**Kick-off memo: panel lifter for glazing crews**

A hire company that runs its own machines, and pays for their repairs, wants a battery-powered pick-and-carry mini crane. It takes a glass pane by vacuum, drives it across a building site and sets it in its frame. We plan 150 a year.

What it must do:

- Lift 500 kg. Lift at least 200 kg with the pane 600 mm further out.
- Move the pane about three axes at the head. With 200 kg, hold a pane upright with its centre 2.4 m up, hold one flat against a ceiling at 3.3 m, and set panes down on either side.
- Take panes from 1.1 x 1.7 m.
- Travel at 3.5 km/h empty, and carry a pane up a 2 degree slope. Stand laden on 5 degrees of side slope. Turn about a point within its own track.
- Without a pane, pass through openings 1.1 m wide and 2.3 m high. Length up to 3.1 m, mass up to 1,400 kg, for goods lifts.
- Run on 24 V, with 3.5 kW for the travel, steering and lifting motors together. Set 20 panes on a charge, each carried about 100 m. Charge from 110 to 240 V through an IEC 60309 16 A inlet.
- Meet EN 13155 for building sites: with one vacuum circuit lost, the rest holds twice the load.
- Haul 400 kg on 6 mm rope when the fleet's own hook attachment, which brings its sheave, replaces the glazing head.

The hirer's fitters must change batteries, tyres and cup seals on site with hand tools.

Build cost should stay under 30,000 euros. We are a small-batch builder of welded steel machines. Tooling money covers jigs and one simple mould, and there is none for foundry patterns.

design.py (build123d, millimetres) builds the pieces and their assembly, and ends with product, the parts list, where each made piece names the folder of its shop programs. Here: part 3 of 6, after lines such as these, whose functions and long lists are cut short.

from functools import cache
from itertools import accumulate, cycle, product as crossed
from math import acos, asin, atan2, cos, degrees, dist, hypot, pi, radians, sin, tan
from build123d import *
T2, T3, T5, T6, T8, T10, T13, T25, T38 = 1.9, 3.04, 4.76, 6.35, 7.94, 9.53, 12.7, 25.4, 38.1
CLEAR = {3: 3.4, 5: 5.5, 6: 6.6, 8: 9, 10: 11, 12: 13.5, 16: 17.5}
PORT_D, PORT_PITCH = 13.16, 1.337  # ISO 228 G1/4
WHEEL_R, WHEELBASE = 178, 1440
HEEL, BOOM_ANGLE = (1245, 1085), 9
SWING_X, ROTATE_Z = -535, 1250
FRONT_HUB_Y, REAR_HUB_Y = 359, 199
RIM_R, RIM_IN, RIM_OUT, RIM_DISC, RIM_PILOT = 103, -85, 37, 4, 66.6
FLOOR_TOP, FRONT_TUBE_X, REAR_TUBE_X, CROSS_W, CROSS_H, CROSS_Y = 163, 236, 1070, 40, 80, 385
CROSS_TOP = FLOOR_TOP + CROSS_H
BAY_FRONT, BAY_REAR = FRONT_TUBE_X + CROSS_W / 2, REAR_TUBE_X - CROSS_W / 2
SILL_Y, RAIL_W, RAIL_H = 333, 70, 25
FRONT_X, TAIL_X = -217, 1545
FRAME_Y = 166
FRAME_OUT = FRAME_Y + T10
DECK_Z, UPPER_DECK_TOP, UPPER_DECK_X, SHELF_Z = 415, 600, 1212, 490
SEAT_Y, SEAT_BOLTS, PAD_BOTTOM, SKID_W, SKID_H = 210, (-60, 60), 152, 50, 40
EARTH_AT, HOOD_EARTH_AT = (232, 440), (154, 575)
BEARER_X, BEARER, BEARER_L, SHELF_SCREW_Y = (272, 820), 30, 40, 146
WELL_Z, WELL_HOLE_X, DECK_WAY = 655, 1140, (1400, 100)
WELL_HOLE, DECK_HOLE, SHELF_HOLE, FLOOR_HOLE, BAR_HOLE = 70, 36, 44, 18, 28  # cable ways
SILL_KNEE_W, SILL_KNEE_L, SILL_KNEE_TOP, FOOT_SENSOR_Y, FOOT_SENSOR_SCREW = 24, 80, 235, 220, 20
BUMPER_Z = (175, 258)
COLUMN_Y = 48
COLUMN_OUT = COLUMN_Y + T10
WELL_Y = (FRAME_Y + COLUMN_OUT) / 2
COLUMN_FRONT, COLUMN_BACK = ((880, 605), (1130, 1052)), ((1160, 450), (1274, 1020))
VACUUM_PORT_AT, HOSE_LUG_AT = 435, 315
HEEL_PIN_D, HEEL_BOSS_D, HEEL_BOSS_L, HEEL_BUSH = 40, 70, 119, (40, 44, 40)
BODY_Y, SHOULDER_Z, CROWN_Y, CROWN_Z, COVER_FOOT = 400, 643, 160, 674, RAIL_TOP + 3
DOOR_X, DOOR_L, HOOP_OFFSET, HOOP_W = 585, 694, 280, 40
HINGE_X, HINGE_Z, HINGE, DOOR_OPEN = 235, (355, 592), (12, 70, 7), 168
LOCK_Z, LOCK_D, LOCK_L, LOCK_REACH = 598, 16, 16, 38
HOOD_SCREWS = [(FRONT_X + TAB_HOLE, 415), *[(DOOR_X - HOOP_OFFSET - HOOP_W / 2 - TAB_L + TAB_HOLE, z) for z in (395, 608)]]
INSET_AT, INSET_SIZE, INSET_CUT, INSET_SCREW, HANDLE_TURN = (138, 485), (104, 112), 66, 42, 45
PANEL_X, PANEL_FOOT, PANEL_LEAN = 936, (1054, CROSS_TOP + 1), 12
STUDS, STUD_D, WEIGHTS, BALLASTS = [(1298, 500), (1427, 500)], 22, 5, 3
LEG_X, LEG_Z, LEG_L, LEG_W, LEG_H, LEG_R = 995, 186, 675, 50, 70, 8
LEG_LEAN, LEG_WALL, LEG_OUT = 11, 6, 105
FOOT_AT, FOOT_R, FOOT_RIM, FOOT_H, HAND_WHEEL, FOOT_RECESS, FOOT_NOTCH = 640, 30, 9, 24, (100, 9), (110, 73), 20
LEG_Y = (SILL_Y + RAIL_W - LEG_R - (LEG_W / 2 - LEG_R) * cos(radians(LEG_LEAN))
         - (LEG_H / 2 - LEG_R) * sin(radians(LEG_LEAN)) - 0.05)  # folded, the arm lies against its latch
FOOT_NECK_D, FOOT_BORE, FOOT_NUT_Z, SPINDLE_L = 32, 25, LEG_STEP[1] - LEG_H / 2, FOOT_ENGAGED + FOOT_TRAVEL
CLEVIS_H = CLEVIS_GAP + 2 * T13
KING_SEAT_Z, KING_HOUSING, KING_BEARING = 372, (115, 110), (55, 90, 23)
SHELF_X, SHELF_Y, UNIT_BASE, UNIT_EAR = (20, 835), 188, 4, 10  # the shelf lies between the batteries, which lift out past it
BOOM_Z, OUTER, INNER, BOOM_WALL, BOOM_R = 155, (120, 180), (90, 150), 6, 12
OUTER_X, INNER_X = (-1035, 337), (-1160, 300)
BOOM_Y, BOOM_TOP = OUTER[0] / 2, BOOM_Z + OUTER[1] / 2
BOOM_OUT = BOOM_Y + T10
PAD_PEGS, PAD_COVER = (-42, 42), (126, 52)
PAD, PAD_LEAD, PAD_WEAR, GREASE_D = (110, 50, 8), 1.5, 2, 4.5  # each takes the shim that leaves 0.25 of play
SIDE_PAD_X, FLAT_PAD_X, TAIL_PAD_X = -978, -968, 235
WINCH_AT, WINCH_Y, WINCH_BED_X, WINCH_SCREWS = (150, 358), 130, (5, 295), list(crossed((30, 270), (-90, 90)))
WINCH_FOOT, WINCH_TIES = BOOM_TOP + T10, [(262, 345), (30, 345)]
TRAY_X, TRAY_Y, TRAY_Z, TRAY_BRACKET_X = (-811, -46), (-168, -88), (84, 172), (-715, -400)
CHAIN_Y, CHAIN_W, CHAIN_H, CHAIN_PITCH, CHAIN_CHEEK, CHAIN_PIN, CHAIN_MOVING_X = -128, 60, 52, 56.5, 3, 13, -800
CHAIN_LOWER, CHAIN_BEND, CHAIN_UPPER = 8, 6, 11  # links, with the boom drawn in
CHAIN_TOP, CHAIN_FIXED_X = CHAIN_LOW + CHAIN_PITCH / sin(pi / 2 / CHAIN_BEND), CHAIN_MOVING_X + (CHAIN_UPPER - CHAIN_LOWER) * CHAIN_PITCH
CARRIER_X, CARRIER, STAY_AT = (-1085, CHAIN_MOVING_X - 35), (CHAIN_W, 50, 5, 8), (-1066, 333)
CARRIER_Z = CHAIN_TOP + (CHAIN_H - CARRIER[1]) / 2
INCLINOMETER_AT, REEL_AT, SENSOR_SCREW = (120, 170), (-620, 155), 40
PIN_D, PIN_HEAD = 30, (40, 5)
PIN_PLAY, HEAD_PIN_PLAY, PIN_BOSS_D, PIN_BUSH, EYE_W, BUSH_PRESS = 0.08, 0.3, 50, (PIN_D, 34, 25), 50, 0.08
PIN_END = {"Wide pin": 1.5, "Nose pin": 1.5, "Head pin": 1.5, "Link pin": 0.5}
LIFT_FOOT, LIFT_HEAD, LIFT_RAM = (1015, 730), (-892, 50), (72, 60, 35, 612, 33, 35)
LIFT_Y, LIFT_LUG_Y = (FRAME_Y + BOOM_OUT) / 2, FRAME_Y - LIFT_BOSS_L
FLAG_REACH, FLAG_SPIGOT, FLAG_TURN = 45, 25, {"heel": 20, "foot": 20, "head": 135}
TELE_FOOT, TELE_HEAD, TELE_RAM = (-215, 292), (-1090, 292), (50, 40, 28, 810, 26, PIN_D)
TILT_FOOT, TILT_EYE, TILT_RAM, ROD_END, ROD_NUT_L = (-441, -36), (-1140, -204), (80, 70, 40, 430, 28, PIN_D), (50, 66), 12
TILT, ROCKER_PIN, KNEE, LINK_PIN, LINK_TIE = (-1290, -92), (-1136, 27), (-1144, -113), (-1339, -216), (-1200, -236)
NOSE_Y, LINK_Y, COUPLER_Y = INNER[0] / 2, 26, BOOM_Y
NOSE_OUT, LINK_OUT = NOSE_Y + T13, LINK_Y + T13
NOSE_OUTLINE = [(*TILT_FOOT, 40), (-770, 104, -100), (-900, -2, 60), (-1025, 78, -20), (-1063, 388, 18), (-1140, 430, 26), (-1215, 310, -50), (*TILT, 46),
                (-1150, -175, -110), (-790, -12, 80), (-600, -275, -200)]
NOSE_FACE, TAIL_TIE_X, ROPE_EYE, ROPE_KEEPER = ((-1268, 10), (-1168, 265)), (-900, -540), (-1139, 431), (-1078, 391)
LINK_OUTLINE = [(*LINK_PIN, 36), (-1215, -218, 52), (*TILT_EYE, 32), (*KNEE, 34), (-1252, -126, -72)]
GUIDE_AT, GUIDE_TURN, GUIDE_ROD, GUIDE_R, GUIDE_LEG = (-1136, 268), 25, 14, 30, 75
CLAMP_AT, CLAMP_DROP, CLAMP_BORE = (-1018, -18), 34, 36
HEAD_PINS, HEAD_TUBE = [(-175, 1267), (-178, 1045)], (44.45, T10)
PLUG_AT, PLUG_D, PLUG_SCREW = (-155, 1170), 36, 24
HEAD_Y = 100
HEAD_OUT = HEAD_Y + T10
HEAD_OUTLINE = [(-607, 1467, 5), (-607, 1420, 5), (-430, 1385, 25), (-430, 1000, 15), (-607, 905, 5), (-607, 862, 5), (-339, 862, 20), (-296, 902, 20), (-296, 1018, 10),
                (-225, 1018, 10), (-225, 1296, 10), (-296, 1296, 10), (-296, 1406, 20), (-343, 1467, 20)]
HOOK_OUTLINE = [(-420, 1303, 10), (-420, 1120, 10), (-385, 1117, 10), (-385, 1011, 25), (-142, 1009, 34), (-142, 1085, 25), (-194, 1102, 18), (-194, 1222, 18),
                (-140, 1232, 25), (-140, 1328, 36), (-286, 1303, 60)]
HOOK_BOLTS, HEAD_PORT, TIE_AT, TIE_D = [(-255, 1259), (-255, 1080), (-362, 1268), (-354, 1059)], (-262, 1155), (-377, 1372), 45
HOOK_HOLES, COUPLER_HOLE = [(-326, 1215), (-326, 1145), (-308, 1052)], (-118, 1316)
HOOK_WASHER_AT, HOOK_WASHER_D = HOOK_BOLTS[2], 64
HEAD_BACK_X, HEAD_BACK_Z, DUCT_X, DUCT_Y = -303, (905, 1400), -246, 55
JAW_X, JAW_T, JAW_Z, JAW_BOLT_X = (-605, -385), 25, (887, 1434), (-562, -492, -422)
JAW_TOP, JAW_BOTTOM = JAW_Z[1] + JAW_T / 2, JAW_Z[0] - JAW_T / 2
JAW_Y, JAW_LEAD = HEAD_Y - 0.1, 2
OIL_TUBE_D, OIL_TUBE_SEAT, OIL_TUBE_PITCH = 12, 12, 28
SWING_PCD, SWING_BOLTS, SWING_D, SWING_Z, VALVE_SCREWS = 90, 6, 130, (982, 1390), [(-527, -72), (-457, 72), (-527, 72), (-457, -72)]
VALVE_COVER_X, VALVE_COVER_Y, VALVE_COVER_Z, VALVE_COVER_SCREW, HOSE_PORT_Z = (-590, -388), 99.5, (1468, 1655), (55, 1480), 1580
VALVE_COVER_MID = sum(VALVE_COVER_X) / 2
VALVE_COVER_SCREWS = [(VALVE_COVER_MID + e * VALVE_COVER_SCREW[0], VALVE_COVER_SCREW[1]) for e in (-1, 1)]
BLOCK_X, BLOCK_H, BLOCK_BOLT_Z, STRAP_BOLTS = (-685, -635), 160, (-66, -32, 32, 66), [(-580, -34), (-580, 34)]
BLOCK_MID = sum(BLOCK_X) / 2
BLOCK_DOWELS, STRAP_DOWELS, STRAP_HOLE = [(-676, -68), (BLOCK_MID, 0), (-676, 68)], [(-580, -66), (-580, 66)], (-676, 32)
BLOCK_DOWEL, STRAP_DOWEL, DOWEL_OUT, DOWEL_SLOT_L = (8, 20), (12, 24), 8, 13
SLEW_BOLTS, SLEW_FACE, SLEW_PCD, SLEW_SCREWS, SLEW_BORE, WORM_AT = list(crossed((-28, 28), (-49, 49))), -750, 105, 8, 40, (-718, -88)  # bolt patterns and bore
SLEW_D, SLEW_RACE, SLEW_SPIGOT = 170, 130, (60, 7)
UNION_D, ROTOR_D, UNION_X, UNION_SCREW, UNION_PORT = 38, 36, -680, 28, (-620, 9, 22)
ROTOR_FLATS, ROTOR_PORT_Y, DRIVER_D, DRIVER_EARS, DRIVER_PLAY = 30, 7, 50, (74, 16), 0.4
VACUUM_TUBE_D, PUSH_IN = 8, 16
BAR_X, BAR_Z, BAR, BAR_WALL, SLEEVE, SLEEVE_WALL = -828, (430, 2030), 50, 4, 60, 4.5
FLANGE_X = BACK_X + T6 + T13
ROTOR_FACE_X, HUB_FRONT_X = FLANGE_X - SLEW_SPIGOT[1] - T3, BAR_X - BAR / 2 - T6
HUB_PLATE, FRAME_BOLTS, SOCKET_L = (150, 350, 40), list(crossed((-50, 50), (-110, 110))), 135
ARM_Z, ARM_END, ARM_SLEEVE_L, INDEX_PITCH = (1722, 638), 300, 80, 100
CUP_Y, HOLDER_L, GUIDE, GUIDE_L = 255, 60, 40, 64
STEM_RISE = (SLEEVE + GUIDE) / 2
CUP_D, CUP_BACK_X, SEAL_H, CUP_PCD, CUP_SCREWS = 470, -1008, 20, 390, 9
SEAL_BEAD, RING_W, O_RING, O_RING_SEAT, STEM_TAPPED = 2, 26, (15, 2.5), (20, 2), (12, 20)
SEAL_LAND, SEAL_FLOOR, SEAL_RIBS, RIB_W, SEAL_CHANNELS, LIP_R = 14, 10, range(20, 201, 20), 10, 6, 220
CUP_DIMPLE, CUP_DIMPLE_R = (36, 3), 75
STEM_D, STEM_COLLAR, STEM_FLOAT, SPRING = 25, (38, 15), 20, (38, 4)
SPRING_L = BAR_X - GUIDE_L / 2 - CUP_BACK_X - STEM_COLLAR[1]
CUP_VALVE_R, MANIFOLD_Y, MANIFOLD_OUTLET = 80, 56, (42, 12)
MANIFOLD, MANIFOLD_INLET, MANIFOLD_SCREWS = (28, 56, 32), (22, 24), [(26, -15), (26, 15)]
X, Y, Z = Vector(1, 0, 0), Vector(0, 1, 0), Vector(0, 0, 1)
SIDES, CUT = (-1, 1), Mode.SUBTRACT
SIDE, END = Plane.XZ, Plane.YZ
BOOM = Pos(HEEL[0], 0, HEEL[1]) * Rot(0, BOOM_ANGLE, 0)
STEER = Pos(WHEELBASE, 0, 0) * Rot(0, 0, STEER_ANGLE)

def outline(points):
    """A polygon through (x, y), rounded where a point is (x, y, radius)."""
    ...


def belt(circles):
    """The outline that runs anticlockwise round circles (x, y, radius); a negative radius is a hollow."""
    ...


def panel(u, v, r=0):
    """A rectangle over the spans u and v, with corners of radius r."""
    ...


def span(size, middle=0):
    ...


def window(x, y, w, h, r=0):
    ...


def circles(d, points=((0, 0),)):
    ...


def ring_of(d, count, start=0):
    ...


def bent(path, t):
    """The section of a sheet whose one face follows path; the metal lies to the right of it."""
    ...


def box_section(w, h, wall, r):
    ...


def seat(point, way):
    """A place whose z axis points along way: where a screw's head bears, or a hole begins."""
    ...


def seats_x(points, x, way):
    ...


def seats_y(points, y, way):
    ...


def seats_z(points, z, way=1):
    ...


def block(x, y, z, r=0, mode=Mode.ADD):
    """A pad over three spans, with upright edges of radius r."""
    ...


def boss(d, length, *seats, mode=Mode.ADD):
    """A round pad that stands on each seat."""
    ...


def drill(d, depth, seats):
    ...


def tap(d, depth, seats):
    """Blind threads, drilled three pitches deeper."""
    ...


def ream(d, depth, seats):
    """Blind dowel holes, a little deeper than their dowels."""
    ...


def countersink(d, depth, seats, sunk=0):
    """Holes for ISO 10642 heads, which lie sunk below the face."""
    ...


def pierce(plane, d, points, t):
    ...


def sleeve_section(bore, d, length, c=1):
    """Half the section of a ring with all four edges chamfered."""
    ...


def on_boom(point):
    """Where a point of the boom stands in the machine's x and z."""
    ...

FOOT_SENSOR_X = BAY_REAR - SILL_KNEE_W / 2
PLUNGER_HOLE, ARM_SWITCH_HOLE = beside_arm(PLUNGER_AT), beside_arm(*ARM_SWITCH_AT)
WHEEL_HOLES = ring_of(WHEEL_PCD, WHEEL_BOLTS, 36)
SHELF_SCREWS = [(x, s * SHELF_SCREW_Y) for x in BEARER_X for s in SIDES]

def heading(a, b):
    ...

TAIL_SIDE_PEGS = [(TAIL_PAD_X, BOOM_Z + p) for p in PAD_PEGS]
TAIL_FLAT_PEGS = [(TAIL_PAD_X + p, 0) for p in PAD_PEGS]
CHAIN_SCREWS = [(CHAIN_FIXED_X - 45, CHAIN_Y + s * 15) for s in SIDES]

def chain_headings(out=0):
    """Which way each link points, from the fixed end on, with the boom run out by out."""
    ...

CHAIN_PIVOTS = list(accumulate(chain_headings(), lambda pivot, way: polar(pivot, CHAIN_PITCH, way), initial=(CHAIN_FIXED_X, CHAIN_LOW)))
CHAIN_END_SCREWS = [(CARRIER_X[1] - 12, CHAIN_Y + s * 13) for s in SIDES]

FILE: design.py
def chain_cheeks(shape, pivot, inner, y=0):
    """Both sides of a chain's joint: inner cheeks with their pins, or outer ones with their eyes."""
    outside, pin = CHAIN_W / 2, circles(CHAIN_PIN, [pivot])[0]
    for s in SIDES:
        outer, middle = (SIDE.offset(s * (outside - k * CHAIN_CHEEK) - y) for k in (0, 1))
        if inner:
            extrude(middle * shape, CHAIN_CHEEK, dir=Y * s)
        extrude(outer * (pin if inner else shape - circles(CHAIN_PIN + 0.2, [pivot])[0]), CHAIN_CHEEK, dir=Y * s)


def make_chain_link():
    """From its eye along x to its pin. The cheeks let it fold toward z by 31 degrees, and not the other way."""
    h, p = CHAIN_H / 2, CHAIN_PITCH
    cheek = (circles(CHAIN_H)[0] + outline([(0, h), (0, -h), (p, -h), (p, 0), (p - 16, h)]) - circles(CHAIN_H + 0.4, [(p, 0)])[0]).face()
    with BuildPart() as part:
        chain_cheeks(cheek, (0, 0), False)
        chain_cheeks(cheek.mirror(Plane.YZ.offset(p / 2)), (p, 0), True)
        for s in SIDES:
            block(span(16, p / 2), span(CHAIN_W - 3 * CHAIN_CHEEK), span(4, s * (h - 2)))
    return part.part


def make_chain_foot():
    (x, z), floor = CHAIN_PIVOTS[0], TRAY_Z[0] + T3
    with BuildPart() as part:
        chain_cheeks(belt([(x, z, CHAIN_H / 2), (x - 50, floor + 6, 5)]), (x, z), True, CHAIN_Y)
        block((x - 60, x - 30), span(CHAIN_W, CHAIN_Y), (floor, floor + 10))
        drill(6, 10, seats_z(CHAIN_SCREWS, floor + 10))
    return part.part


def make_chain_end():
    (x, z), top = CHAIN_PIVOTS[-1], CHAIN_TOP + CHAIN_H / 2
    with BuildPart() as part:
        chain_cheeks(belt([(x, z, CHAIN_H / 2), (x - 24, top - 2, 4)]), (x, z), False, CHAIN_Y)
        block((x - 63, x - 12), span(CHAIN_W, CHAIN_Y), (top, top + 4), 3)
        drill(CLEAR[5], 4, seats_z(CHAIN_END_SCREWS, top + 4))
    return part.part


def make_winch_frame():
    """Winch with planetary gearing and a spring brake in its drum."""
    x, z = WINCH_AT
    cheek = outline([(5, WINCH_FOOT), (286, WINCH_FOOT), (294, 305, 60), (278, 395, 80), (243, 452, 40), (112, 472, 50), (41, 428, 70), (3, 350, 70)])
    with BuildPart() as part:
        extrude([SIDE.offset(y) * cheek for y in (-WINCH_Y, WINCH_Y - 22)], 22)
        block((5, 286), span(2 * WINCH_Y), (WINCH_FOOT, WINCH_FOOT + 16))
        boss(135, 35, seat((x, -WINCH_Y, z), -Y))
        block((45, 112), (-WINCH_Y - 4, -WINCH_Y), (262, 308))
        boss(20, 2 * WINCH_Y, *seats_y(WINCH_TIES, -WINCH_Y, 1))
        extrude([hexagon(HEXAGON[10][0]).moved(at) for s in SIDES for at in seats_y(WINCH_TIES, s * WINCH_Y, s)], HEXAGON[10][1])  # the tie rods' bolts
        pierce(SIDE.offset(10 - WINCH_Y), 50.1, [WINCH_AT], 2 * WINCH_Y - 20)
        drill(12, 16, seats_z(WINCH_SCREWS, WINCH_FOOT, -1))
    return part.part


def make_winch_drum():
    half = [(0, -119), (25, -119), (25, -107.8), (85, -107.8), (85, -100), (78, -100)]
    with BuildPart() as part:
        revolve(SIDE * outline(half + [(r, -z) for r, z in half[::-1]]), Axis.Z)
    return part.part


def make_winch_motor():
    with BuildPart() as part:
        revolve(SIDE * outline([(0, 0), (48, 0), (48, 12), (36, 16), (36, 60), (44, 62), (44, 125, 8), (0, 125)]), Axis.Z)
        boss(11, 4, *seats_z(ring_of(64, 6), 125))
    return part.part


def make_winch_valve():
    with BuildPart() as part:
        block(span(84), span(50), (0, 42), 3)
        boss(22, 44, *seats_z([(e * 24, 0) for e in SIDES], 42))  # G3/8 elbows
    return part.part


def make_rope_socket():
    with BuildPart() as part:
        extrude(SIDE * belt([(0, 0, 24), (75, 2, 17), (135, 2, 9)]), 16)
        boss(14, 45, seat((130, -8, 2), X))
        extrude(SIDE * belt([(45, 2, 7), (78, 2, 7)]), 16, mode=CUT)
        pierce(SIDE, CLEAR[16], [(0, 0)], 16)
    return part.part


def make_inclinometer():
    with BuildPart() as part:
        block(span(2 * SENSOR_SCREW + 20), span(30), (0, UNIT_BASE), 4)
        block(span(56), span(50), (0, 26), 5)
        drill(CLEAR[6], UNIT_BASE, seats_z([(e * SENSOR_SCREW, 0) for e in SIDES], UNIT_BASE))
    return part.part


def make_length_reel():
    with BuildPart() as part:
        block(span(4 * SENSOR_SCREW + 20), span(30), (0, UNIT_BASE), 4)
        boss(120, 20, Location())
        drill(CLEAR[6], UNIT_BASE, seats_z([(e * 2 * SENSOR_SCREW, 0) for e in SIDES], UNIT_BASE))
    return part.part


# ---------------------------------------------------------------- inner boom, nose and tilt linkage

def make_inner_boom():
    with BuildPart() as part:
        extrude(END.offset(INNER_X[0]) * box_section(*INNER, BOOM_WALL, BOOM_R).moved(Pos(0, BOOM_Z)), INNER_X[1] - INNER_X[0])
        for s in SIDES:
            drill(6, BOOM_WALL, seats_y(TAIL_SIDE_PEGS, s * NOSE_Y, s) + seats_z(TAIL_FLAT_PEGS, BOOM_Z + s * INNER[1] / 2, s))
    return part.part


def make_tail_cheek():
    """Welded flush into both corners of the inner boom, it carries the edges of the top and bottom pads; the side pad lies in its window."""
    length = 2 * (INNER_X[1] - TAIL_PAD_X)
    with BuildPart() as part:
        extrude(SIDE * window(0, 0, length, INNER[1]), T6)
        extrude(SIDE * window(0, 0, PAD[1] + 2, PAD[0] + 2, 7), T6, mode=CUT)
    return part.part


def make_nose_plate():
    with BuildPart() as part:
        extrude(SIDE * belt(NOSE_OUTLINE), T13)
        pierce(SIDE, PIN_BOSS_D + 0.3, [TILT], T13)
        pierce(SIDE, PIN_D, [ROCKER_PIN, TILT_FOOT, TELE_HEAD], T13)
        pierce(SIDE, 14, [ROPE_EYE], T13)
        pierce(SIDE, 20.3, [ROPE_KEEPER], T13)
        pierce(SIDE, 6, [CLAMP_AT], T13)
    return part.part


def make_nose_face():
    with BuildPart() as part:
        extrude(panel((0, dist(*NOSE_FACE)), span(2 * NOSE_Y)), T8)
    return part.part


def make_tail_tie():
    with BuildPart() as part:
        extrude(panel(TAIL_TIE_X, span(2 * NOSE_Y)), T6)
    return part.part


def make_rope_keeper():
    with BuildPart() as part:
        boss(20, 2 * NOSE_OUT + 8, Location())
    return part.part


def make_hose_guide():
    with BuildPart() as part:
        with BuildLine() as path:
            Line((-GUIDE_R, 0), (-GUIDE_R, -GUIDE_LEG))
            ThreePointArc((-GUIDE_R, -GUIDE_LEG), (0, -GUIDE_LEG - GUIDE_R), (GUIDE_R, -GUIDE_LEG))
            Line((GUIDE_R, -GUIDE_LEG), (GUIDE_R, 0))
        sweep(SIDE * circles(GUIDE_ROD, [(-GUIDE_R, 0)])[0], path.line)
    return part.part


def make_hose_clamp():
    """Stands on the nose plate, with the hoses along x."""
    r = CLAMP_BORE / 2
    with BuildPart() as part:
        extrude(END * (circles(CLAMP_BORE + 4, [(-CLAMP_DROP, r + 2)])[0] + panel((-CLAMP_DROP, 10), (0, 2))), 10, both=True)
        extrude(END * circles(CLAMP_BORE, [(-CLAMP_DROP, r + 2)])[0], 10, both=True, mode=CUT)
        pierce(Plane.XY, CLEAR[6], [(0, 0)], 2)
    return part.part


def make_chain_carrier():
    with BuildPart() as part:
        extrude(END.offset(CARRIER_X[0]) * box_section(*CARRIER).moved(Pos(CHAIN_Y, CARRIER_Z)), CARRIER_X[1] - CARRIER_X[0])
        drill(5, CARRIER[2], seats_z(CHAIN_END_SCREWS, CHAIN_TOP + CHAIN_H / 2))
    return part.part


def make_carrier_grommet():
    w, h, wall, r = CARRIER
    with BuildPart() as part:
        extrude(END * (window(0, 0, w, h, r) - window(0, 0, w - 2 * wall - 2.4, h - 2 * wall - 2.4, 2)), -3)
        extrude(END * box_section(w - 2 * wall + 0.6, h - 2 * wall + 0.6, 1.5, 3.5), 8)
    return part.part


def make_carrier_stay():
    with BuildPart() as part:
        extrude(SIDE * box_section(BEARER, BEARER, 3, 5), -CHAIN_Y - CHAIN_W / 2 - NOSE_OUT)
    return part.part


def make_rocker():
    with BuildPart() as part:
        extrude(SIDE * belt([(*ROCKER_PIN, 38), (*KNEE, 38)]), T13)
        pierce(SIDE, PIN_BOSS_D + 0.3, [ROCKER_PIN, KNEE], T13)
    return part.part


def make_curved_link():
    with BuildPart() as part:
        extrude(SIDE * belt(LINK_OUTLINE), T13)
        pierce(SIDE, PIN_BOSS_D + 0.3, [LINK_PIN], T13)
        pierce(SIDE, PIN_D, [KNEE, TILT_EYE], T13)
        pierce(SIDE, 20.3, [LINK_TIE], T13)
    return part.part


def make_link_tie():
    with BuildPart() as part:
        boss(20, 2 * LINK_OUT + 4, Location())
    return part.part


# ---------------------------------------------------------------- head

SWING_HOLES = [(SWING_X + x, y) for x, y in ring_of(SWING_PCD, SWING_BOLTS)]
SLEW_HOLES = ring_of(SLEW_PCD, SLEW_SCREWS, 22.5)
PLUG_SCREWS = [(PLUG_AT[0], PLUG_AT[1] + e * PLUG_SCREW) for e in SIDES]
BLOCK_BOLTS = [(BLOCK_MID, z) for z in BLOCK_BOLT_Z]
OIL_WAYS = [(x, 0) for x in span(OIL_TUBE_PITCH, SWING_X)]
UNION_SCREWS = [(s * UNION_SCREW, 0) for s in SIDES]


def make_coupler_side():
    with BuildPart() as part:
        extrude(SIDE * belt([(*HEAD_PINS[1], 34), (*on_boom(LINK_PIN), 50), (-45, 1130, -16), (*on_boom(TILT), 38), (-128, 1313, 28), (-182, 1298, 28)]), T10)
        pierce(SIDE, PIN_D, [on_boom(TILT), on_boom(LINK_PIN)], T10)
        pierce(SIDE, HEAD_TUBE[0] + 0.3, HEAD_PINS, T10)
        pierce(SIDE, PLUG_D + 0.5, [PLUG_AT], T10)
        pierce(SIDE, CLEAR[5], PLUG_SCREWS, T10)
        pierce(SIDE, CLEAR[8], [COUPLER_HOLE], T10)
    return part.part


def make_coupler_tube():
    with BuildPart() as part:
        boss(HEAD_TUBE[0], 2 * HEAD_OUT - 1, Location())
        pierce(Plane.XY, PIN_D, [(0, 0)], 2 * HEAD_OUT)
    return part.part


def make_head_coupling():
    r = PLUG_D / 2
    with BuildPart() as part:
        revolve(SIDE * outline([(0, -T10), (r, -T10), (r, 0), (31, 0), (31, 62, 8), (0, 62)]), Axis.Z)
        block(span(28), (-72, 0), (26, 54), 8)  # elbow
        drill(5, 10, seats_z([(0, e * PLUG_SCREW) for e in SIDES], 0, -1))
    return part.part


def make_hook_plate():
    with BuildPart() as part:
        extrude(SIDE * outline(HOOK_OUTLINE), T13)
        pierce(SIDE, PIN_D, HEAD_PINS, T13)
        pierce(SIDE, CLEAR[12], HOOK_BOLTS, T13)
        pierce(SIDE, 48, [HEAD_PORT], T13)
        pierce(SIDE, CLEAR[8], HOOK_HOLES, T13)
    return part.part


def make_hook_washer():
    with BuildPart() as part:
        boss(HOOK_WASHER_D, T5, Location())
        pierce(Plane.XY, CLEAR[12], [(0, 0)], T5)
    return part.part


def make_head_side():
    with BuildPart() as part:
        extrude(SIDE * outline(HEAD_OUTLINE), T10)
        pierce(SIDE, CLEAR[12], HOOK_BOLTS + list(crossed(JAW_BOLT_X, JAW_Z)), T10)
        pierce(SIDE, TIE_D + 0.3, [TIE_AT], T10)
        pierce(SIDE, 32, [HEAD_PORT], T10)
    return part.part


def make_head_back():
    with BuildPart() as part:
        extrude(END * panel(span(2 * HEAD_Y), HEAD_BACK_Z), T5)
    return part.part


def make_hose_duct():
    (low, high), web = HEAD_BACK_Z, DUCT_X - 8
    with BuildPart() as part:
        extrude(Plane.XY.offset(low) * bent([(HEAD_BACK_X, DUCT_Y), (DUCT_X, DUCT_Y), (DUCT_X, -DUCT_Y), (HEAD_BACK_X, -DUCT_Y)], T3), high - low)
        extrude(SIDE * outline([(HEAD_BACK_X, low), (HEAD_BACK_X + 14, low), (web, low + 36), (DUCT_X, low + 36), (DUCT_X, high - 15), (web, high - 15),
                                (HEAD_BACK_X + 14, high), (HEAD_BACK_X, high)]),
                DUCT_Y, both=True, mode=Mode.INTERSECT)
        extrude(END.offset(DUCT_X) * window(0, PLUG_AT[1] + 10, 70, 110, 15), -T3, mode=CUT)
    return part.part


def make_head_tie():
    with BuildPart() as part:
        boss(TIE_D, 2 * HEAD_OUT + 6, Location())
    return part.part


def make_swing_jaw():
    """Its milled ends slide in between the head's sides, rear corners first."""
    front, rear = JAW_X
    half = [(front, JAW_Y), (rear - JAW_LEAD, JAW_Y), (rear, JAW_Y - JAW_LEAD)]
    with BuildPart() as part:
        extrude(outline(half + [(x, -y) for x, y in half[::-1]]), JAW_T / 2, both=True)
        countersink(12, JAW_T, seats_z(SWING_HOLES, JAW_T / 2))
        drill(OIL_TUBE_D + 2, JAW_T, seats_z(OIL_WAYS, JAW_T / 2))
        drill(8, JAW_T, seats_z(VALVE_SCREWS, JAW_T / 2))
        for s in SIDES:
            tap(12, 24, seats_y([(x, 0) for x in JAW_BOLT_X], s * JAW_Y, s))
    return part.part


def make_oil_tube():
    """Two of them carry the swing oil from the valve block through the lower jaw into the actuator's shaft; each end seals in its port by an O-ring."""
    with BuildPart() as part:
        revolve(sleeve_section(6, OIL_TUBE_D - 0.05, JAW_T + 2 * OIL_TUBE_SEAT - 0.1, 0.6), Axis.Z)
    return part.part


def make_swing_shaft():
    """The helical actuator's shaft with both end flanges, which stand still."""
    low, high = JAW_Z[0] + JAW_T / 2, JAW_Z[1] - JAW_T / 2
    half = [(0, low), (72, low), (72, SWING_Z[0] - 0.2), (40, SWING_Z[0] - 0.2), (40, SWING_Z[1] + 0.2), (60, SWING_Z[1] + 0.2), (60, high), (0, high)]
    with BuildPart() as part:
        revolve(SIDE * outline(half), Axis.Z)
        for z, way in ((low, -1), (high, 1)):
            drill(12, 24, seats_z(ring_of(SWING_PCD, SWING_BOLTS), z, way))
        drill(OIL_TUBE_D, OIL_TUBE_SEAT, seats_z([(x - SWING_X, y) for x, y in OIL_WAYS], low, -1))
    return part.part


def make_swing_sensor():
    """Sits on the shaft's upper flange and reads a magnetic scale on the housing's rim."""
    with BuildPart() as part:
        block((50, 84), span(30), (SWING_Z[1] + 1.5, SWING_Z[1] + 26), 3)
        boss(120, 30, Pos(0, 0, SWING_Z[1]), mode=CUT)
    return part.part

def make_swing_housing():
    r = SWING_D / 2
    with BuildPart() as part:
        revolve(sleeve_section(80.1, SWING_D, SWING_Z[1] - SWING_Z[0], 2).moved(Pos(0, 0, SWING_Z[0])), Axis.Z)
        block((-r, -25), (-r, -36), span(BLOCK_H, ROTATE_Z))
        block((-r, -25), (36, r), span(BLOCK_H, ROTATE_Z))
        block((-r, -45), span(SWING_D), span(BLOCK_H, ROTATE_Z))
        boss(28, 10, *seats_y([(8, z) for z in (1078, 1185)], 5 - r, -1))  # port plugs
        boss(16, 10, seat((2, 5 - r, 1307), -Y))
        for s in SIDES:
            drill(16, 24, seats_y([(x - SWING_X, ROTATE_Z + z) for x, z in STRAP_BOLTS], s * r, s))
            drill(STRAP_DOWEL[0], STRAP_DOWEL[1] - DOWEL_OUT, seats_y([(x - SWING_X, ROTATE_Z + z) for x, z in STRAP_DOWELS], s * r, s))
    return part.part


def make_swing_valve():
    with BuildPart() as part:
        block((-588, -442), span(172), (0, 20), 6)
        block((-588, -442), span(120), (20, 100), 6)
        boss(24, 12, *seats_y([(-560, 58), (-500, 55)], -60, -1), *seats_y([(-560, 58), (-500, 55)], 60, 1))  # counterbalance cartridges
        drill(CLEAR[8], 20, seats_z(VALVE_SCREWS[2:], 20))
        drill(OIL_TUBE_D, OIL_TUBE_SEAT, seats_z(OIL_WAYS, 0, -1))
    return part.part


def make_head_valves():
    half = VALVE_COVER_Y - T2
    with BuildPart() as part:
        block((-582, -396), span(2 * half), (0, 45), 5)
        for x in (-555, -490):
            block(span(46, x), span(90), (45, 150), 3)
            boss(40, 170, seat((x, -85, 95), Y))  # solenoids
        block((-450, -405), span(100), (45, 150), 5)  # CAN input and output module with inclinometer
        extrude([Plane.XY.offset(45) * c for c in circles(16, VALVE_SCREWS[:2])], -25, mode=CUT)
        drill(CLEAR[8], 20, seats_z(VALVE_SCREWS[:2], 20))
        for s in SIDES:
            drill(6, 12, seats_y([(x, z - JAW_TOP) for x, z in VALVE_COVER_SCREWS], s * half, s))
    return part.part


def make_valve_cover():
    """One side and one end; two of them and the top are welded into a hood."""
    half, y, (foot, top) = (VALVE_COVER_X[1] - VALVE_COVER_X[0]) / 2, VALVE_COVER_Y, VALVE_COVER_Z
    with BuildPart() as part:
        extrude(Plane.XY.offset(foot) * bent([(half - T2, -y), (-half, -y), (-half, y)], T2), top - T2 - foot)
        extrude([SIDE * window(e * 44, 1565, 32, 120, 12) for e in SIDES], y, mode=CUT)
        pierce(SIDE, CLEAR[6], [(x - VALVE_COVER_MID, z) for x, z in VALVE_COVER_SCREWS], y)
        extrude(END * window(0, HOSE_PORT_Z, 150, 64, 16), -half, mode=CUT)
    return part.part


def make_valve_cover_top():
    with BuildPart() as part:
        extrude(panel(VALVE_COVER_X, span(2 * VALVE_COVER_Y), 4), T2)
    return part.part


def make_rotator_strap():
    """The screws clamp it, and the dowels take the pane's 2.5 kNm: 11 kN on each of the two large ones.
    The upper of these lies in a slot that fits it across the load, and takes up the scatter of the actuator's holes along their line."""
    hole, slot = STRAP_DOWELS
    with BuildPart() as part:
        extrude(SIDE * panel((BLOCK_X[0], SWING_X - 21), span(BLOCK_H + 8), 5), T10)
        pierce(SIDE, CLEAR[12], BLOCK_BOLTS, T10)
        pierce(SIDE, CLEAR[16], STRAP_BOLTS, T10)
        pierce(SIDE, BLOCK_DOWEL[0], BLOCK_DOWELS, T10)
        pierce(SIDE, STRAP_DOWEL[0], [hole], T10)
        extrude(SIDE * belt([(slot[0], z, STRAP_DOWEL[0] / 2) for z in span(DOWEL_SLOT_L - STRAP_DOWEL[0], slot[1])]), T10, mode=CUT)
        pierce(SIDE, CLEAR[5], [STRAP_HOLE], T10)
    return part.part


def make_rotator_block():
    with BuildPart() as part:
        block(BLOCK_X, span(SWING_D), span(BLOCK_H))
        drill(CLEAR[12], BLOCK_X[1] - BLOCK_X[0], seats_x(SLEW_BOLTS, BLOCK_X[1], 1))
        drill(SLEW_BORE, BLOCK_X[1] - BLOCK_X[0], seats_x([(0, 0)], BLOCK_X[1], 1))
        tap(5, 10, seats_x(UNION_SCREWS, BLOCK_X[1], 1))
        for s in SIDES:
            tap(12, 24, seats_y(BLOCK_BOLTS, s * SWING_D / 2, s))
            ream(BLOCK_DOWEL[0], BLOCK_DOWEL[1] - DOWEL_OUT, seats_y(BLOCK_DOWELS, s * SWING_D / 2, s))
    return part.part


def make_slew_housing():
    """Worm slewing drive with its orbital motor."""
    with BuildPart() as part:
        boss(SLEW_D, BLOCK_X[0] - SLEW_FACE, seat((SLEW_FACE, 0, 0), X))
        block(span(62, WORM_AT[0]), span(56, WORM_AT[1]), span(160), 6)
        boss(50, 30, seat((*WORM_AT, 80), Z))
        block(span(64, WORM_AT[0]), span(64, WORM_AT[1]), (105, 197), 12)
        drill(SLEW_RACE + 0.1, 30, seats_x([(0, 0)], SLEW_FACE, -1))
        drill(SLEW_BORE, 65, seats_x([(0, 0)], SLEW_FACE, -1))
        drill(12, 24, seats_x(SLEW_BOLTS, BLOCK_X[0], 1))
    return part.part


def make_slew_encoder():
    """Reads the ring's angle through the housing."""
    with BuildPart() as part:
        block(span(40, WORM_AT[0]), (SLEW_D / 2 - 6, SLEW_D / 2 + 20), span(36), 3)
        boss(SLEW_D, BLOCK_X[0] - SLEW_FACE, seat((SLEW_FACE, 0, 0), X), mode=CUT)
    return part.part


def make_slew_ring():
    length, bore, race, (spigot, high) = SLEW_FACE - FLANGE_X, ROTOR_D / 2, SLEW_RACE / 2, SLEW_SPIGOT
    with BuildPart() as part:
        revolve(SIDE * outline([(bore, -29.8), (race, -29.8), (race, 0.2), (72, 0.2), (72, length), (spigot / 2, length), (spigot / 2, length + high),
                                (bore, length + high)]), Axis.Z)
        drill(10, 22, seats_z(SLEW_HOLES, length))
    return part.part


def make_union_stator():
    """The rotary union takes both vacuum circuits through the slewing drive, so the frame turns endlessly and no hose twists."""
    face, (x, y, top) = BLOCK_X[1], UNION_PORT
    with BuildPart() as part:
        boss(UNION_D, face - UNION_X, seat((face, 0, 0), -X))
        extrude(END.offset(face) * window(0, 0, 2 * UNION_SCREW + 16, 40, 6), UNIT_BASE)
        block((face, x + 10), span(4 * y), (-2 * y, top))
        drill(24.1, 40, seats_x([(0, 0)], UNION_X, -1))
        drill(CLEAR[6], UNIT_BASE, seats_x(UNION_SCREWS, face + UNIT_BASE, 1))  # wide, so that the rotor centres it
    return part.part


def make_union_rotor():
    """It reaches right through the slewing ring, so that both tubes are pushed into its collets in the open, before the frame goes on."""
    with BuildPart() as part:
        boss(ROTOR_D - 0.1, UNION_X - ROTOR_FACE_X - 0.2, seat((ROTOR_FACE_X, 0, 0), X))
        boss(24, 40, seat((UNION_X - 0.2, 0, 0), X))
        for s in SIDES:
            block((ROTOR_FACE_X, ROTOR_FACE_X + T3), span(ROTOR_D), span(10, s * (ROTOR_FLATS / 2 + 5)), mode=CUT)
        drill(VACUUM_TUBE_D, PUSH_IN, seats_x([(s * ROTOR_PORT_Y, 0) for s in SIDES], ROTOR_FACE_X, -1))
    return part.part


def make_union_driver():
    """Slips over the rotor's flats, with its ears in the notches of the rotor flange, and turns the rotor both ways; the frame shuts it in."""
    with BuildPart() as part:
        boss(DRIVER_D, T3, Location())
        extrude(window(0, 0, *DRIVER_EARS, 2), T3)
        extrude(circles(ROTOR_D + DRIVER_PLAY)[0] & window(0, 0, DRIVER_D, ROTOR_FLATS + DRIVER_PLAY), T3, mode=CUT)
    return part.part


# ---------------------------------------------------------------- cup frame

CUP_HOLES = ring_of(CUP_PCD, CUP_SCREWS, 180 / CUP_SCREWS)
CUP_DIMPLES = ring_of(2 * CUP_DIMPLE_R, 4)[1:]  # the valve takes the fourth place


def hub_outline():
    w, h, corner = HUB_PLATE
    half = [(w / 2 - corner, -h / 2, 10), (w / 2, corner - h / 2, 10), (w / 2, h / 2 - corner, 10), (w / 2 - corner, h / 2, 10)]
    return outline(half + [(-y, z, r) for y, z, r in half[::-1]])


def make_rotor_flange():
    with BuildPart() as part:
        extrude(hub_outline(), T13)
        pierce(Plane.XY, SLEW_SPIGOT[0] + 0.3, [(0, 0)], T13)
        extrude(window(0, 0, *(size + DRIVER_PLAY for size in DRIVER_EARS), 2), T13, mode=CUT)  # for the union's driver
        countersink(10, T13, seats_z(SLEW_HOLES, T13))
        pierce(Plane.XY, 12, FRAME_BOLTS, T13)
    return part.part


def make_frame_back_plate():
    with BuildPart() as part:
        extrude(hub_outline(), T6)
        pierce(Plane.XY, BAR_HOLE, [(0, 0)], T6)
        pierce(Plane.XY, CLEAR[12], FRAME_BOLTS, T6)
    return part.part


def make_frame_front_plate():
    with BuildPart() as part:
        extrude(window(0, 0, 280, 130, 20), T6)
        pierce(Plane.XY, BAR_HOLE, [(0, 0)], T6)
        pierce(Plane.XY, 6, [(s * (MANIFOLD_Y + x), y) for s in SIDES for x, y in MANIFOLD_SCREWS], T6)
    return part.part


def make_frame_bar():
    index = [z + k * INDEX_PITCH for z in ARM_Z for k in (-1, 0, 1)]
    with BuildPart() as part:
        extrude(Plane.XY.offset(BAR_Z[0]) * box_section(BAR, BAR, BAR_WALL, 6), BAR_Z[1] - BAR_Z[0])
        drill(10.5, BAR, seats_x([(0, z) for z in index], BAR / 2, 1))
        drill(BAR_HOLE, BAR, seats_x([(0, ROTATE_Z)], BAR / 2, 1))
    return part.part


def make_hose_sleeve():
    """Lines the tubes' way through the frame; its collar lies in the rotor flange, and keeps the union's driver on its flats."""
    r, bore, length, collar = BAR_HOLE / 2 - 0.3, ROTOR_PORT_Y + VACUUM_TUBE_D / 2 + 0.5, BAR + 2 * T6 - 1, 2.5
    with BuildPart() as part:
        revolve(SIDE * outline([(bore + 1, -collar), (24, -collar), (24, 0), (r, 0), (r, length - 0.5), (r - 0.5, length), (bore, length), (bore, 1 - collar)]), Axis.Z)
    return part.part


def make_arm_socket():
    with BuildPart() as part:
        extrude(box_section(BAR, BAR, 3, 6), SOCKET_L)
    return part.part


def lock_sleeve(length):
    with BuildPart() as part:
        extrude(box_section(SLEEVE, SLEEVE, SLEEVE_WALL, 8), length / 2, both=True)
        drill(10.5, SLEEVE, seats_x([(0, 0)], SLEEVE / 2, 1))
    return part.part


def make_arm_sleeve():
    return lock_sleeve(ARM_SLEEVE_L)


def make_cup_holder():
    return lock_sleeve(HOLDER_L)


def make_cross_arm():
    with BuildPart() as part:
        extrude(Plane.XY.offset(SLEEVE / 2) * box_section(BAR, BAR, 3, 6), ARM_END - SLEEVE / 2)
        drill(10.5, BAR, seats_x([(0, CUP_Y)], BAR / 2, 1))
    return part.part


def make_stem_guide():
    with BuildPart() as part:
        block(span(GUIDE_L), span(GUIDE), span(GUIDE))
        drill(STEM_D, GUIDE_L, seats_x([(0, 0)], GUIDE_L / 2, 1))
    return part.part


def make_cup_stem():
    """Along z from the cup's back: collar with a blind thread and the O-ring's seat, spring guide, journal, M16 for the nut."""
    (collar, thick), r = STEM_COLLAR, (STEM_D - 0.2) / 2
    stop, end = thick + SPRING_L - STEM_FLOAT, thick + SPRING_L + GUIDE_L
    half = [(0, 0), (collar / 2 - 1, 0), (collar / 2, 1), (collar / 2, thick), (14, thick), (14, stop), (r, stop),
            (r, end - 0.5), (r - 0.5, end), (8, end), (8, end + 26.5), (6.5, end + 28), (0, end + 28)]
    with BuildPart() as part:
        revolve(SIDE * outline(half), Axis.Z)
        tap(*STEM_TAPPED, seats_z([(0, 0)], 0, -1))
        drill(*O_RING_SEAT, seats_z([(0, 0)], 0, -1))
    return part.part


def make_stem_o_ring():
    bore, cord = O_RING
    with BuildPart() as part:
        Torus((bore + cord) / 2, cord / 2)
    return part.part


def make_cup_spring():
    d, wire = SPRING
    with BuildPart() as part:
        boss(d, SPRING_L, Location())
        pierce(Plane.XY, d - 2 * wire, [(0, 0)], SPRING_L)
    return part.part


def make_cup_plate():
    with BuildPart() as part:
        boss(CUP_D - 6, T13, Location())
        countersink(12, T13, seats_z([(0, 0)], T13))
        pierce(Plane.XY, CLEAR[6], CUP_HOLES, T13)
        pierce(Plane.XY, PORT_D, [(CUP_VALVE_R, 0)], T13)  # G1/4 suction port
        drill(*CUP_DIMPLE, seats_z(CUP_DIMPLES, 0, -1))
    return part.part


def make_cup_seal():
    """A soft lip round a ribbed face that carries the glass all over. Inside the screws, the plate squeezes a bead on the back; no screw passes through the rubber."""
    r, (a, b), eye = CUP_D / 2, span(RING_W, CUP_PCD / 2), SEAL_RIBS[0] - RIB_W / 2
    back = [(eye, 0), (a - 10, 0), (a - 8, -SEAL_BEAD), (a - 6, -SEAL_BEAD), (a - 4, 0), (a, 0), (a, T8), (b, T8), (b, 0), (LIP_R, 0)]
    lip = [(LIP_R + 1, SEAL_FLOOR - 1.5), (r, SEAL_H - 2.5), (r - 2, SEAL_H), (LIP_R - 3, SEAL_FLOOR)]
    ribs = [(rib + e * RIB_W / 2, z) for rib in SEAL_RIBS[::-1] for e, z in ((1.2, SEAL_FLOOR), (1, SEAL_LAND), (-1, SEAL_LAND), (-1.2, SEAL_FLOOR))]
    channel = Plane.XY.offset(SEAL_FLOOR) * panel((0, SEAL_RIBS[-1] + RIB_W), span(6))
    with BuildPart() as part:
        revolve(SIDE * outline(back + lip + ribs[:-1]), Axis.Z)
        for k in range(SEAL_CHANNELS):
            extrude(channel.rotate(Axis.Z, k * 360 / SEAL_CHANNELS), SEAL_LAND - SEAL_FLOOR, mode=CUT)
        pierce(Plane.XY, 16, [(CUP_VALVE_R, 0)], SEAL_LAND)
    return part.part


def make_seal_ring():
    with BuildPart() as part:
        boss(CUP_PCD + RING_W, T8, Location())
        pierce(Plane.XY, CUP_PCD - RING_W, [(0, 0)], T8)
        pierce(Plane.XY, 6, CUP_HOLES, T8)
    return part.part


def make_cup_valve():
    with BuildPart() as part:
        boss(PORT_D, -12, Location())  # G1/4 stud, with a captive seal under its shoulder
        extrude(hexagon(22), 8)
        block(span(56), span(66), (8, 70), 10)
        boss(46, 104, Pos(0, 0, 8))  # filter bowl
        drill(8, 40, seats_z([(0, 0)], -12, -1))
    return part.part


def make_vacuum_manifold():
    """One for each circuit, beside the hub's hole: a push-in inlet that faces the hole, and two G1/4 couplings. Its tube is pushed in before it is screwed down."""
    (width, length, height), (inlet, inlet_z), (outlet, outlet_z) = MANIFOLD, MANIFOLD_INLET, MANIFOLD_OUTLET
    with BuildPart() as part:
        block((0, MANIFOLD_SCREWS[0][0] + 9), span(48), (0, UNIT_BASE), 4)
        block(span(width), span(length), (0, height), 4)
        boss(14, inlet, seat((0, 0, inlet_z), -X))
        boss(18, 2 * outlet, seat((0, -outlet, outlet_z), Y))
        drill(CLEAR[6], UNIT_BASE, seats_z(MANIFOLD_SCREWS, UNIT_BASE))
    return part.part


# ---------------------------------------------------------------- standard parts

HEXAGON = {6: (10, 4), 8: (13, 5.3), 10: (16, 6.4), 12: (18, 7.5), 16: (24, 10)}
CAP_HEAD = {5: (8.5, 4), 6: (10, 5), 8: (13, 6), 10: (16, 8), 12: (18, 10)}
LOW_HEAD = {"ISO7380 M6": (10.5, 3.3, 4), "ISO7380 M8": (14, 4.4, 5), "ISO7380 M5": (9.5, 2.75, 3), "ISO7045 M3": (5.6, 2.4, 2)}
LOCK_NUT = {6: (5.2, 7), 10: (8.4, 11), 12: (10.8, 14.4), 16: (14.8, 19.6)}


def hexagon(across):
    return outline(ring_of(across / cos(radians(30)), 6))


@cache
def make_screw(name):
    kind, size = name.split(" M")
    d, length = map(int, size.split("x"))
    with BuildPart() as part:
        boss(d, -length, Location())
        if kind == "ISO4017":
            extrude(hexagon(HEXAGON[d][0]), HEXAGON[d][1])
        elif kind == "ISO4762":
            boss(CAP_HEAD[d][0], d, Location())
            extrude(Plane.XY.offset(d) * hexagon(CAP_HEAD[d][1]), -0.55 * d, mode=CUT)
        elif kind == "ISO10642":
            revolve(SIDE * outline([(0, 0), (1.12 * d, 0), (d / 2, -0.62 * d), (0, -0.62 * d)]), Axis.Z)
            extrude(hexagon(CAP_HEAD[d][1] * 0.8), -0.4 * d, mode=CUT)
        else:
            head, high, key = LOW_HEAD[f"{kind} M{d}"]
            revolve(SIDE * outline([(0, 0), (head / 2, 0), (head / 2, 0.2 * high), (0.4 * head, 0.7 * high), (0.25 * head, high), (0, high)]), Axis.Z)
            extrude(Plane.XY.offset(high) * hexagon(key), -0.6 * high, mode=CUT)
    return part.part


@cache
def make_lock_nut(d):
    with BuildPart() as part:
        extrude(hexagon(HEXAGON[d][0]), LOCK_NUT[d][0])
        boss(0.92 * HEXAGON[d][0], LOCK_NUT[d][1], Location())
        pierce(Plane.XY, d, [(0, 0)], LOCK_NUT[d][1])
    return part.part


@cache
def make_dowel(d, length):
    with BuildPart() as part:
        boss(d, length, Location())
        chamfer(part.edges().filter_by(GeomType.CIRCLE), d / 10)
    return part.part


@cache
def make_ring(bore, d, thick):
    """A washer, or one ring of a ball bearing."""
    with BuildPart() as part:
        boss(d, thick, Location())
        pierce(Plane.XY, bore, [(0, 0)], thick)
    return part.part


# ---------------------------------------------------------------- where each copy stands, link by link

def pair(y, t, at=Location()):
    """A left and a right plate whose inner faces lie y from the middle."""
    return [at * Pos(0, -y, 0), at * Pos(0, y + t, 0)]


def outward(points, y):
    return seats_y(points, -y, -1) + seats_y(points, y, 1)


def inward(points, y):
    return seats_y(points, -y, 1) + seats_y(points, y, -1)


def centred(points, length):
    return seats_y(points, -length / 2, 1)


def on(frame, places):
    return [frame * p for p in places]


def raised(places, z):
    return [p * Pos(0, 0, z) for p in places]


def sloping(a, b):
    """For a plate that runs from a to b."""
    return Pos(a[0], 0, a[1]) * Rot(0, -heading(a, b), 0)


def aimed(foot, head, y=0):
    """For a cylinder's barrel and for its rod."""
    return [Pos(p[0], y, p[1]) * Rot(0, 90 - heading(foot, head), 0) for p in (foot, head)]


def flag_seat(point, y, which):
    a = radians(FLAG_TURN[which])
    return Plane(origin=(point[0], y, point[1]), x_dir=(cos(a), 0, sin(a)), z_dir=Y * (1 if y > 0 else -1)).location


def flagged(pins):
    """Pins by name, each with its keeper flag and the flag's screw."""
    seats = [s for some in pins.values() for s in some]
    return {**pins, "Keeper flag": seats, "Flag screw": [s * Pos(FLAG_REACH, 0, T8) for s in seats]}


def pinned(*pins):
    """Each pin comes from the right, and its cap from the left; it stands in the middle of its end play: (name, points, half the width over the lugs)."""
    caps = [s for name, points, y in pins for s in seats_y(points, -y - PIN_END[name] / 2, -1)]
    return {**{name: seats_y(points, y + PIN_END[name] / 2, -1) for name, points, y in pins}, "Pin cap": caps, "Cap screw": raised(caps, PIN_HEAD[1])}


def round_boom(x_side, x_flat, y, z, way=1):
    """Seats on the left, right, bottom and top of a boom tube, with their x axes along a wear pad."""
    sides = [Plane(origin=(x_side, s * y, BOOM_Z), x_dir=Z, z_dir=Y * s * way).location for s in SIDES]
    return sides + [Plane(origin=(x_flat, 0, BOOM_Z + s * z), x_dir=X, z_dir=Z * s * way).location for s in SIDES]


def pegs(seats, z=0):
    return [s * Pos(p, 0, z) for s in seats for p in PAD_PEGS]


def wheel(at, tyre):
    return {"Wheel rim": [at], tyre: [at], "Wheel bolt": [at * Pos(*p, RIM_DISC) for p in WHEEL_HOLES]}


def framed(frame, link):
    return {name: on(frame, places) for name, places in link.items()}


HAND = {-1: "left", 1: "right"}
LEGS = {s: Pos(LEG_X, s * LEG_Y, LEG_Z) * Rot(-s * LEG_LEAN, 0, 0) for s in SIDES}
CLEVISES = {s: LEGS[s] * Rot(90 - 90 * s, 0, 0) for s in SIDES}  # the left one's lugs are turned over
PLUNGERS = {s: LEGS[s] * Pos(PLUNGER_HOLE[0], s * PLUNGER_HOLE[1], CLEVIS_H / 2) for s in SIDES}
ARM_SWITCHES = {s: LEGS[s] * Pos(ARM_SWITCH_HOLE[0], s * ARM_SWITCH_HOLE[1], -CLEVIS_H / 2) * Rot(180, 0, 0) for s in SIDES}
FOOT_SENSORS = {s: Pos(FOOT_SENSOR_X, s * FOOT_SENSOR_Y, SILL_KNEE_TOP) for s in SIDES}
HINGES = {s: [Pos(HINGE_X, s * (BODY_Y + HINGE[0] / 2), z) for z in HINGE_Z] for s in SIDES}
DOOR_LOCKS = {s: Plane(origin=(DOOR_X, s * BODY_Y, LOCK_Z), x_dir=Z, z_dir=Y * s).location for s in SIDES}
FRONT_HUBS = {s: seat((0, s * FRONT_HUB_Y, WHEEL_R), Y * s) for s in SIDES}
STUBS = {s: STEER * seat((0, 0, WHEEL_R), Y * s) for s in SIDES}
LIFT_RAMS = {s: aimed(LIFT_FOOT, on_boom(LIFT_HEAD), s * LIFT_Y) for s in SIDES}
TELE_PLACES, TILT_PLACES = on(BOOM, aimed(TELE_FOOT, TELE_HEAD)), on(BOOM, aimed(TILT_FOOT, TILT_EYE))
KING_BEARINGS = [seat((WHEELBASE, 0, KING_SEAT_Z), Z), seat((WHEELBASE, 0, KING_SEAT_Z + KING_HOUSING[1]), -Z)]
AXLE_BOLTS = [(x, s * SEAT_Y) for s in SIDES for x in SEAT_BOLTS]
SHELF_TOP, RAIL_OUT = SHELF_Z + T6, SILL_Y + RAIL_W
ISOLATOR, INLET = [Plane(origin=(INSET_AT[0], s * BODY_Y, INSET_AT[1]), x_dir=X, z_dir=Y * s).location for s in SIDES]
EARTHS = [Plane(origin=(x, y, z), x_dir=-X, z_dir=way).location for (x, z), y, way in ((EARTH_AT, FRAME_OUT, Y), (HOOD_EARTH_AT, BODY_Y - T2, -Y))]
FOOT_NUTS = {s: LEGS[s] * Pos(-FOOT_AT, 0, FOOT_NUT_Z) for s in SIDES}
FEET = {s: FOOT_NUTS[s] * Rot(180, 0, 0) for s in SIDES}
MOUTH_PADS = round_boom(SIDE_PAD_X, FLAT_PAD_X, BOOM_Y - BOOM_WALL, OUTER[1] / 2 - BOOM_WALL, -1)
PAD_COVERS = round_boom(SIDE_PAD_X, FLAT_PAD_X, BOOM_OUT, OUTER[1] / 2)
TAIL_PADS = round_boom(TAIL_PAD_X, TAIL_PAD_X, NOSE_Y, INNER[1] / 2)
UNDER_JAW, ROTATOR = Pos(0, 0, JAW_BOTTOM) * Rot(180, 0, 0), Pos(0, 0, ROTATE_Z)
FLANGE = Plane(origin=(FLANGE_X, 0, ROTATE_Z), x_dir=Y, z_dir=-X).location
FRONT_PLATE = FLANGE * Pos(0, 0, T13 + T6 + BAR)
MANIFOLDS = [FRONT_PLATE * Rot(0, 0, 90 - 90 * s) * Pos(MANIFOLD_Y, 0, T6) for s in SIDES]
ARMS = [Plane(origin=(BAR_X, 0, z), x_dir=X, z_dir=Y * s).location for z in ARM_Z for s in SIDES]
CUPS = {f"{level} {HAND[s]} cup": (s * CUP_Y, z + e * STEM_RISE) for level, z, e in zip(("upper", "lower"), ARM_Z, (1, -1)) for s in SIDES}
CHAIN_LINKS = [BOOM * Pos(x, CHAIN_Y, z) * Rot(0, -way, 0) for (x, z), way in zip(CHAIN_PIVOTS, chain_headings())]
CHAIN_ROLLING = range(1, CHAIN_LOWER + CHAIN_BEND + 1)  # the links behind these stay straight, and go with the inner boom
LOCKS = [(0, z) for z in ARM_Z] + [(s * CUP_Y, z) for z in ARM_Z for s in SIDES]


def cup(y, z):
    at = Plane(origin=(CUP_BACK_X, y, z), x_dir=(0, 0, ROTATE_Z - z), z_dir=-X).location
    back = at * Rot(180, 0, 0)
    return {"Cup plate": [at], "Cup seal": raised([at], T13), "Seal ring": raised([at], T13), "Seal screw": [back * Pos(*p) for p in CUP_HOLES],
            "Cup valve": [back * Pos(CUP_VALVE_R, 0)], "Stem screw": raised([at], T13), "Stem O-ring": raised([back], O_RING_SEAT[1] / 2), "Cup stem": [back],
            "Cup spring": raised([back], STEM_COLLAR[1]),
            "Stem washer": seats_x([(y, z)], BAR_X + GUIDE_L / 2, 1), "Stem nut": seats_x([(y, z)], BAR_X + GUIDE_L / 2 + 3, 1)}


LINKS = {
    "chassis": {
        "Floor": [Pos(0, 0, FLOOR_TOP - T8)],
        "Cross tube": [Pos(FRONT_TUBE_X, 0, FLOOR_TOP + CROSS_H / 2)],
        "Rear cross tube": [Pos(REAR_TUBE_X, 0, FLOOR_TOP + CROSS_H / 2)],
        "Sill knee": [Pos(0, 0, SILL_KNEE_TOP - T13 / 2) * Rot(90 - 90 * s, 0, 0) for s in SIDES],
        "Frame side": pair(FRAME_Y, T10),
        "Sill side": pair(SILL_Y - T6, T6),
        "Sill rail": [Pos(0, s * (SILL_Y + RAIL_W / 2), CROSS_TOP + RAIL_H / 2) * Rot(90 + 90 * s, 0, 0) for s in SIDES],
        "Front plate": [Pos(FRONT_X - T5, 0, 0)],
        "Bumper": [Pos(FRONT_X - T5 - 10, 0, sum(BUMPER_Z) / 2)],
        "Axle seat": [Pos(0, s * SEAT_Y, CROSS_TOP - T13) * Rot(0, 0, 90 - 90 * s) for s in SIDES],
        "Column side": pair(COLUMN_Y, T10),
        "Column front": [sloping(*COLUMN_FRONT)],
        "Hose lug": [sloping(*COLUMN_FRONT) * Pos(HOSE_LUG_AT, 0, T8)],
        "Column back": [sloping(*COLUMN_BACK)],
        "Heel boss": centred([HEEL], HEEL_BOSS_L),
        "Column boss": outward([LIFT_FOOT], COLUMN_OUT),
        "Lift boss": inward([LIFT_FOOT], FRAME_Y),
        "Well plate": [Pos(0, s * WELL_Y, WELL_Z) for s in SIDES],
        "Rear wall": [Pos(BAY_REAR, 0, 0)],
        "Steering deck": [Pos(0, 0, DECK_Z)],
        "Kingpin housing": KING_BEARINGS[:1],
        "Tail plate": [Pos(TAIL_X - T6, 0, 0)],
        "Upper deck": [Pos(0, 0, UPPER_DECK_TOP - T8)],
        "Weight stud": outward(STUDS, FRAME_Y),
        "Shelf bearer": [Pos(*p, SHELF_Z - BEARER / 2) for p in SHELF_SCREWS],
        "Cover hoop": [Pos(DOOR_X + e * HOOP_OFFSET, 0, 0) for e in SIDES],
        "Hood tab": [p for x, z in HOOD_SCREWS for p in pair(BODY_Y - T2 - T6, T6, Pos(x, 0, z))],
        "Rear panel left": [Location()],
        "Rear panel right": [Location()],
        "Rear closure": [Pos(PANEL_FOOT[0] - 2, 0, PANEL_FOOT[1]) * Rot(0, PANEL_LEAN, 0) * Rot(0, 0, 90 + 90 * s) for s in SIDES],
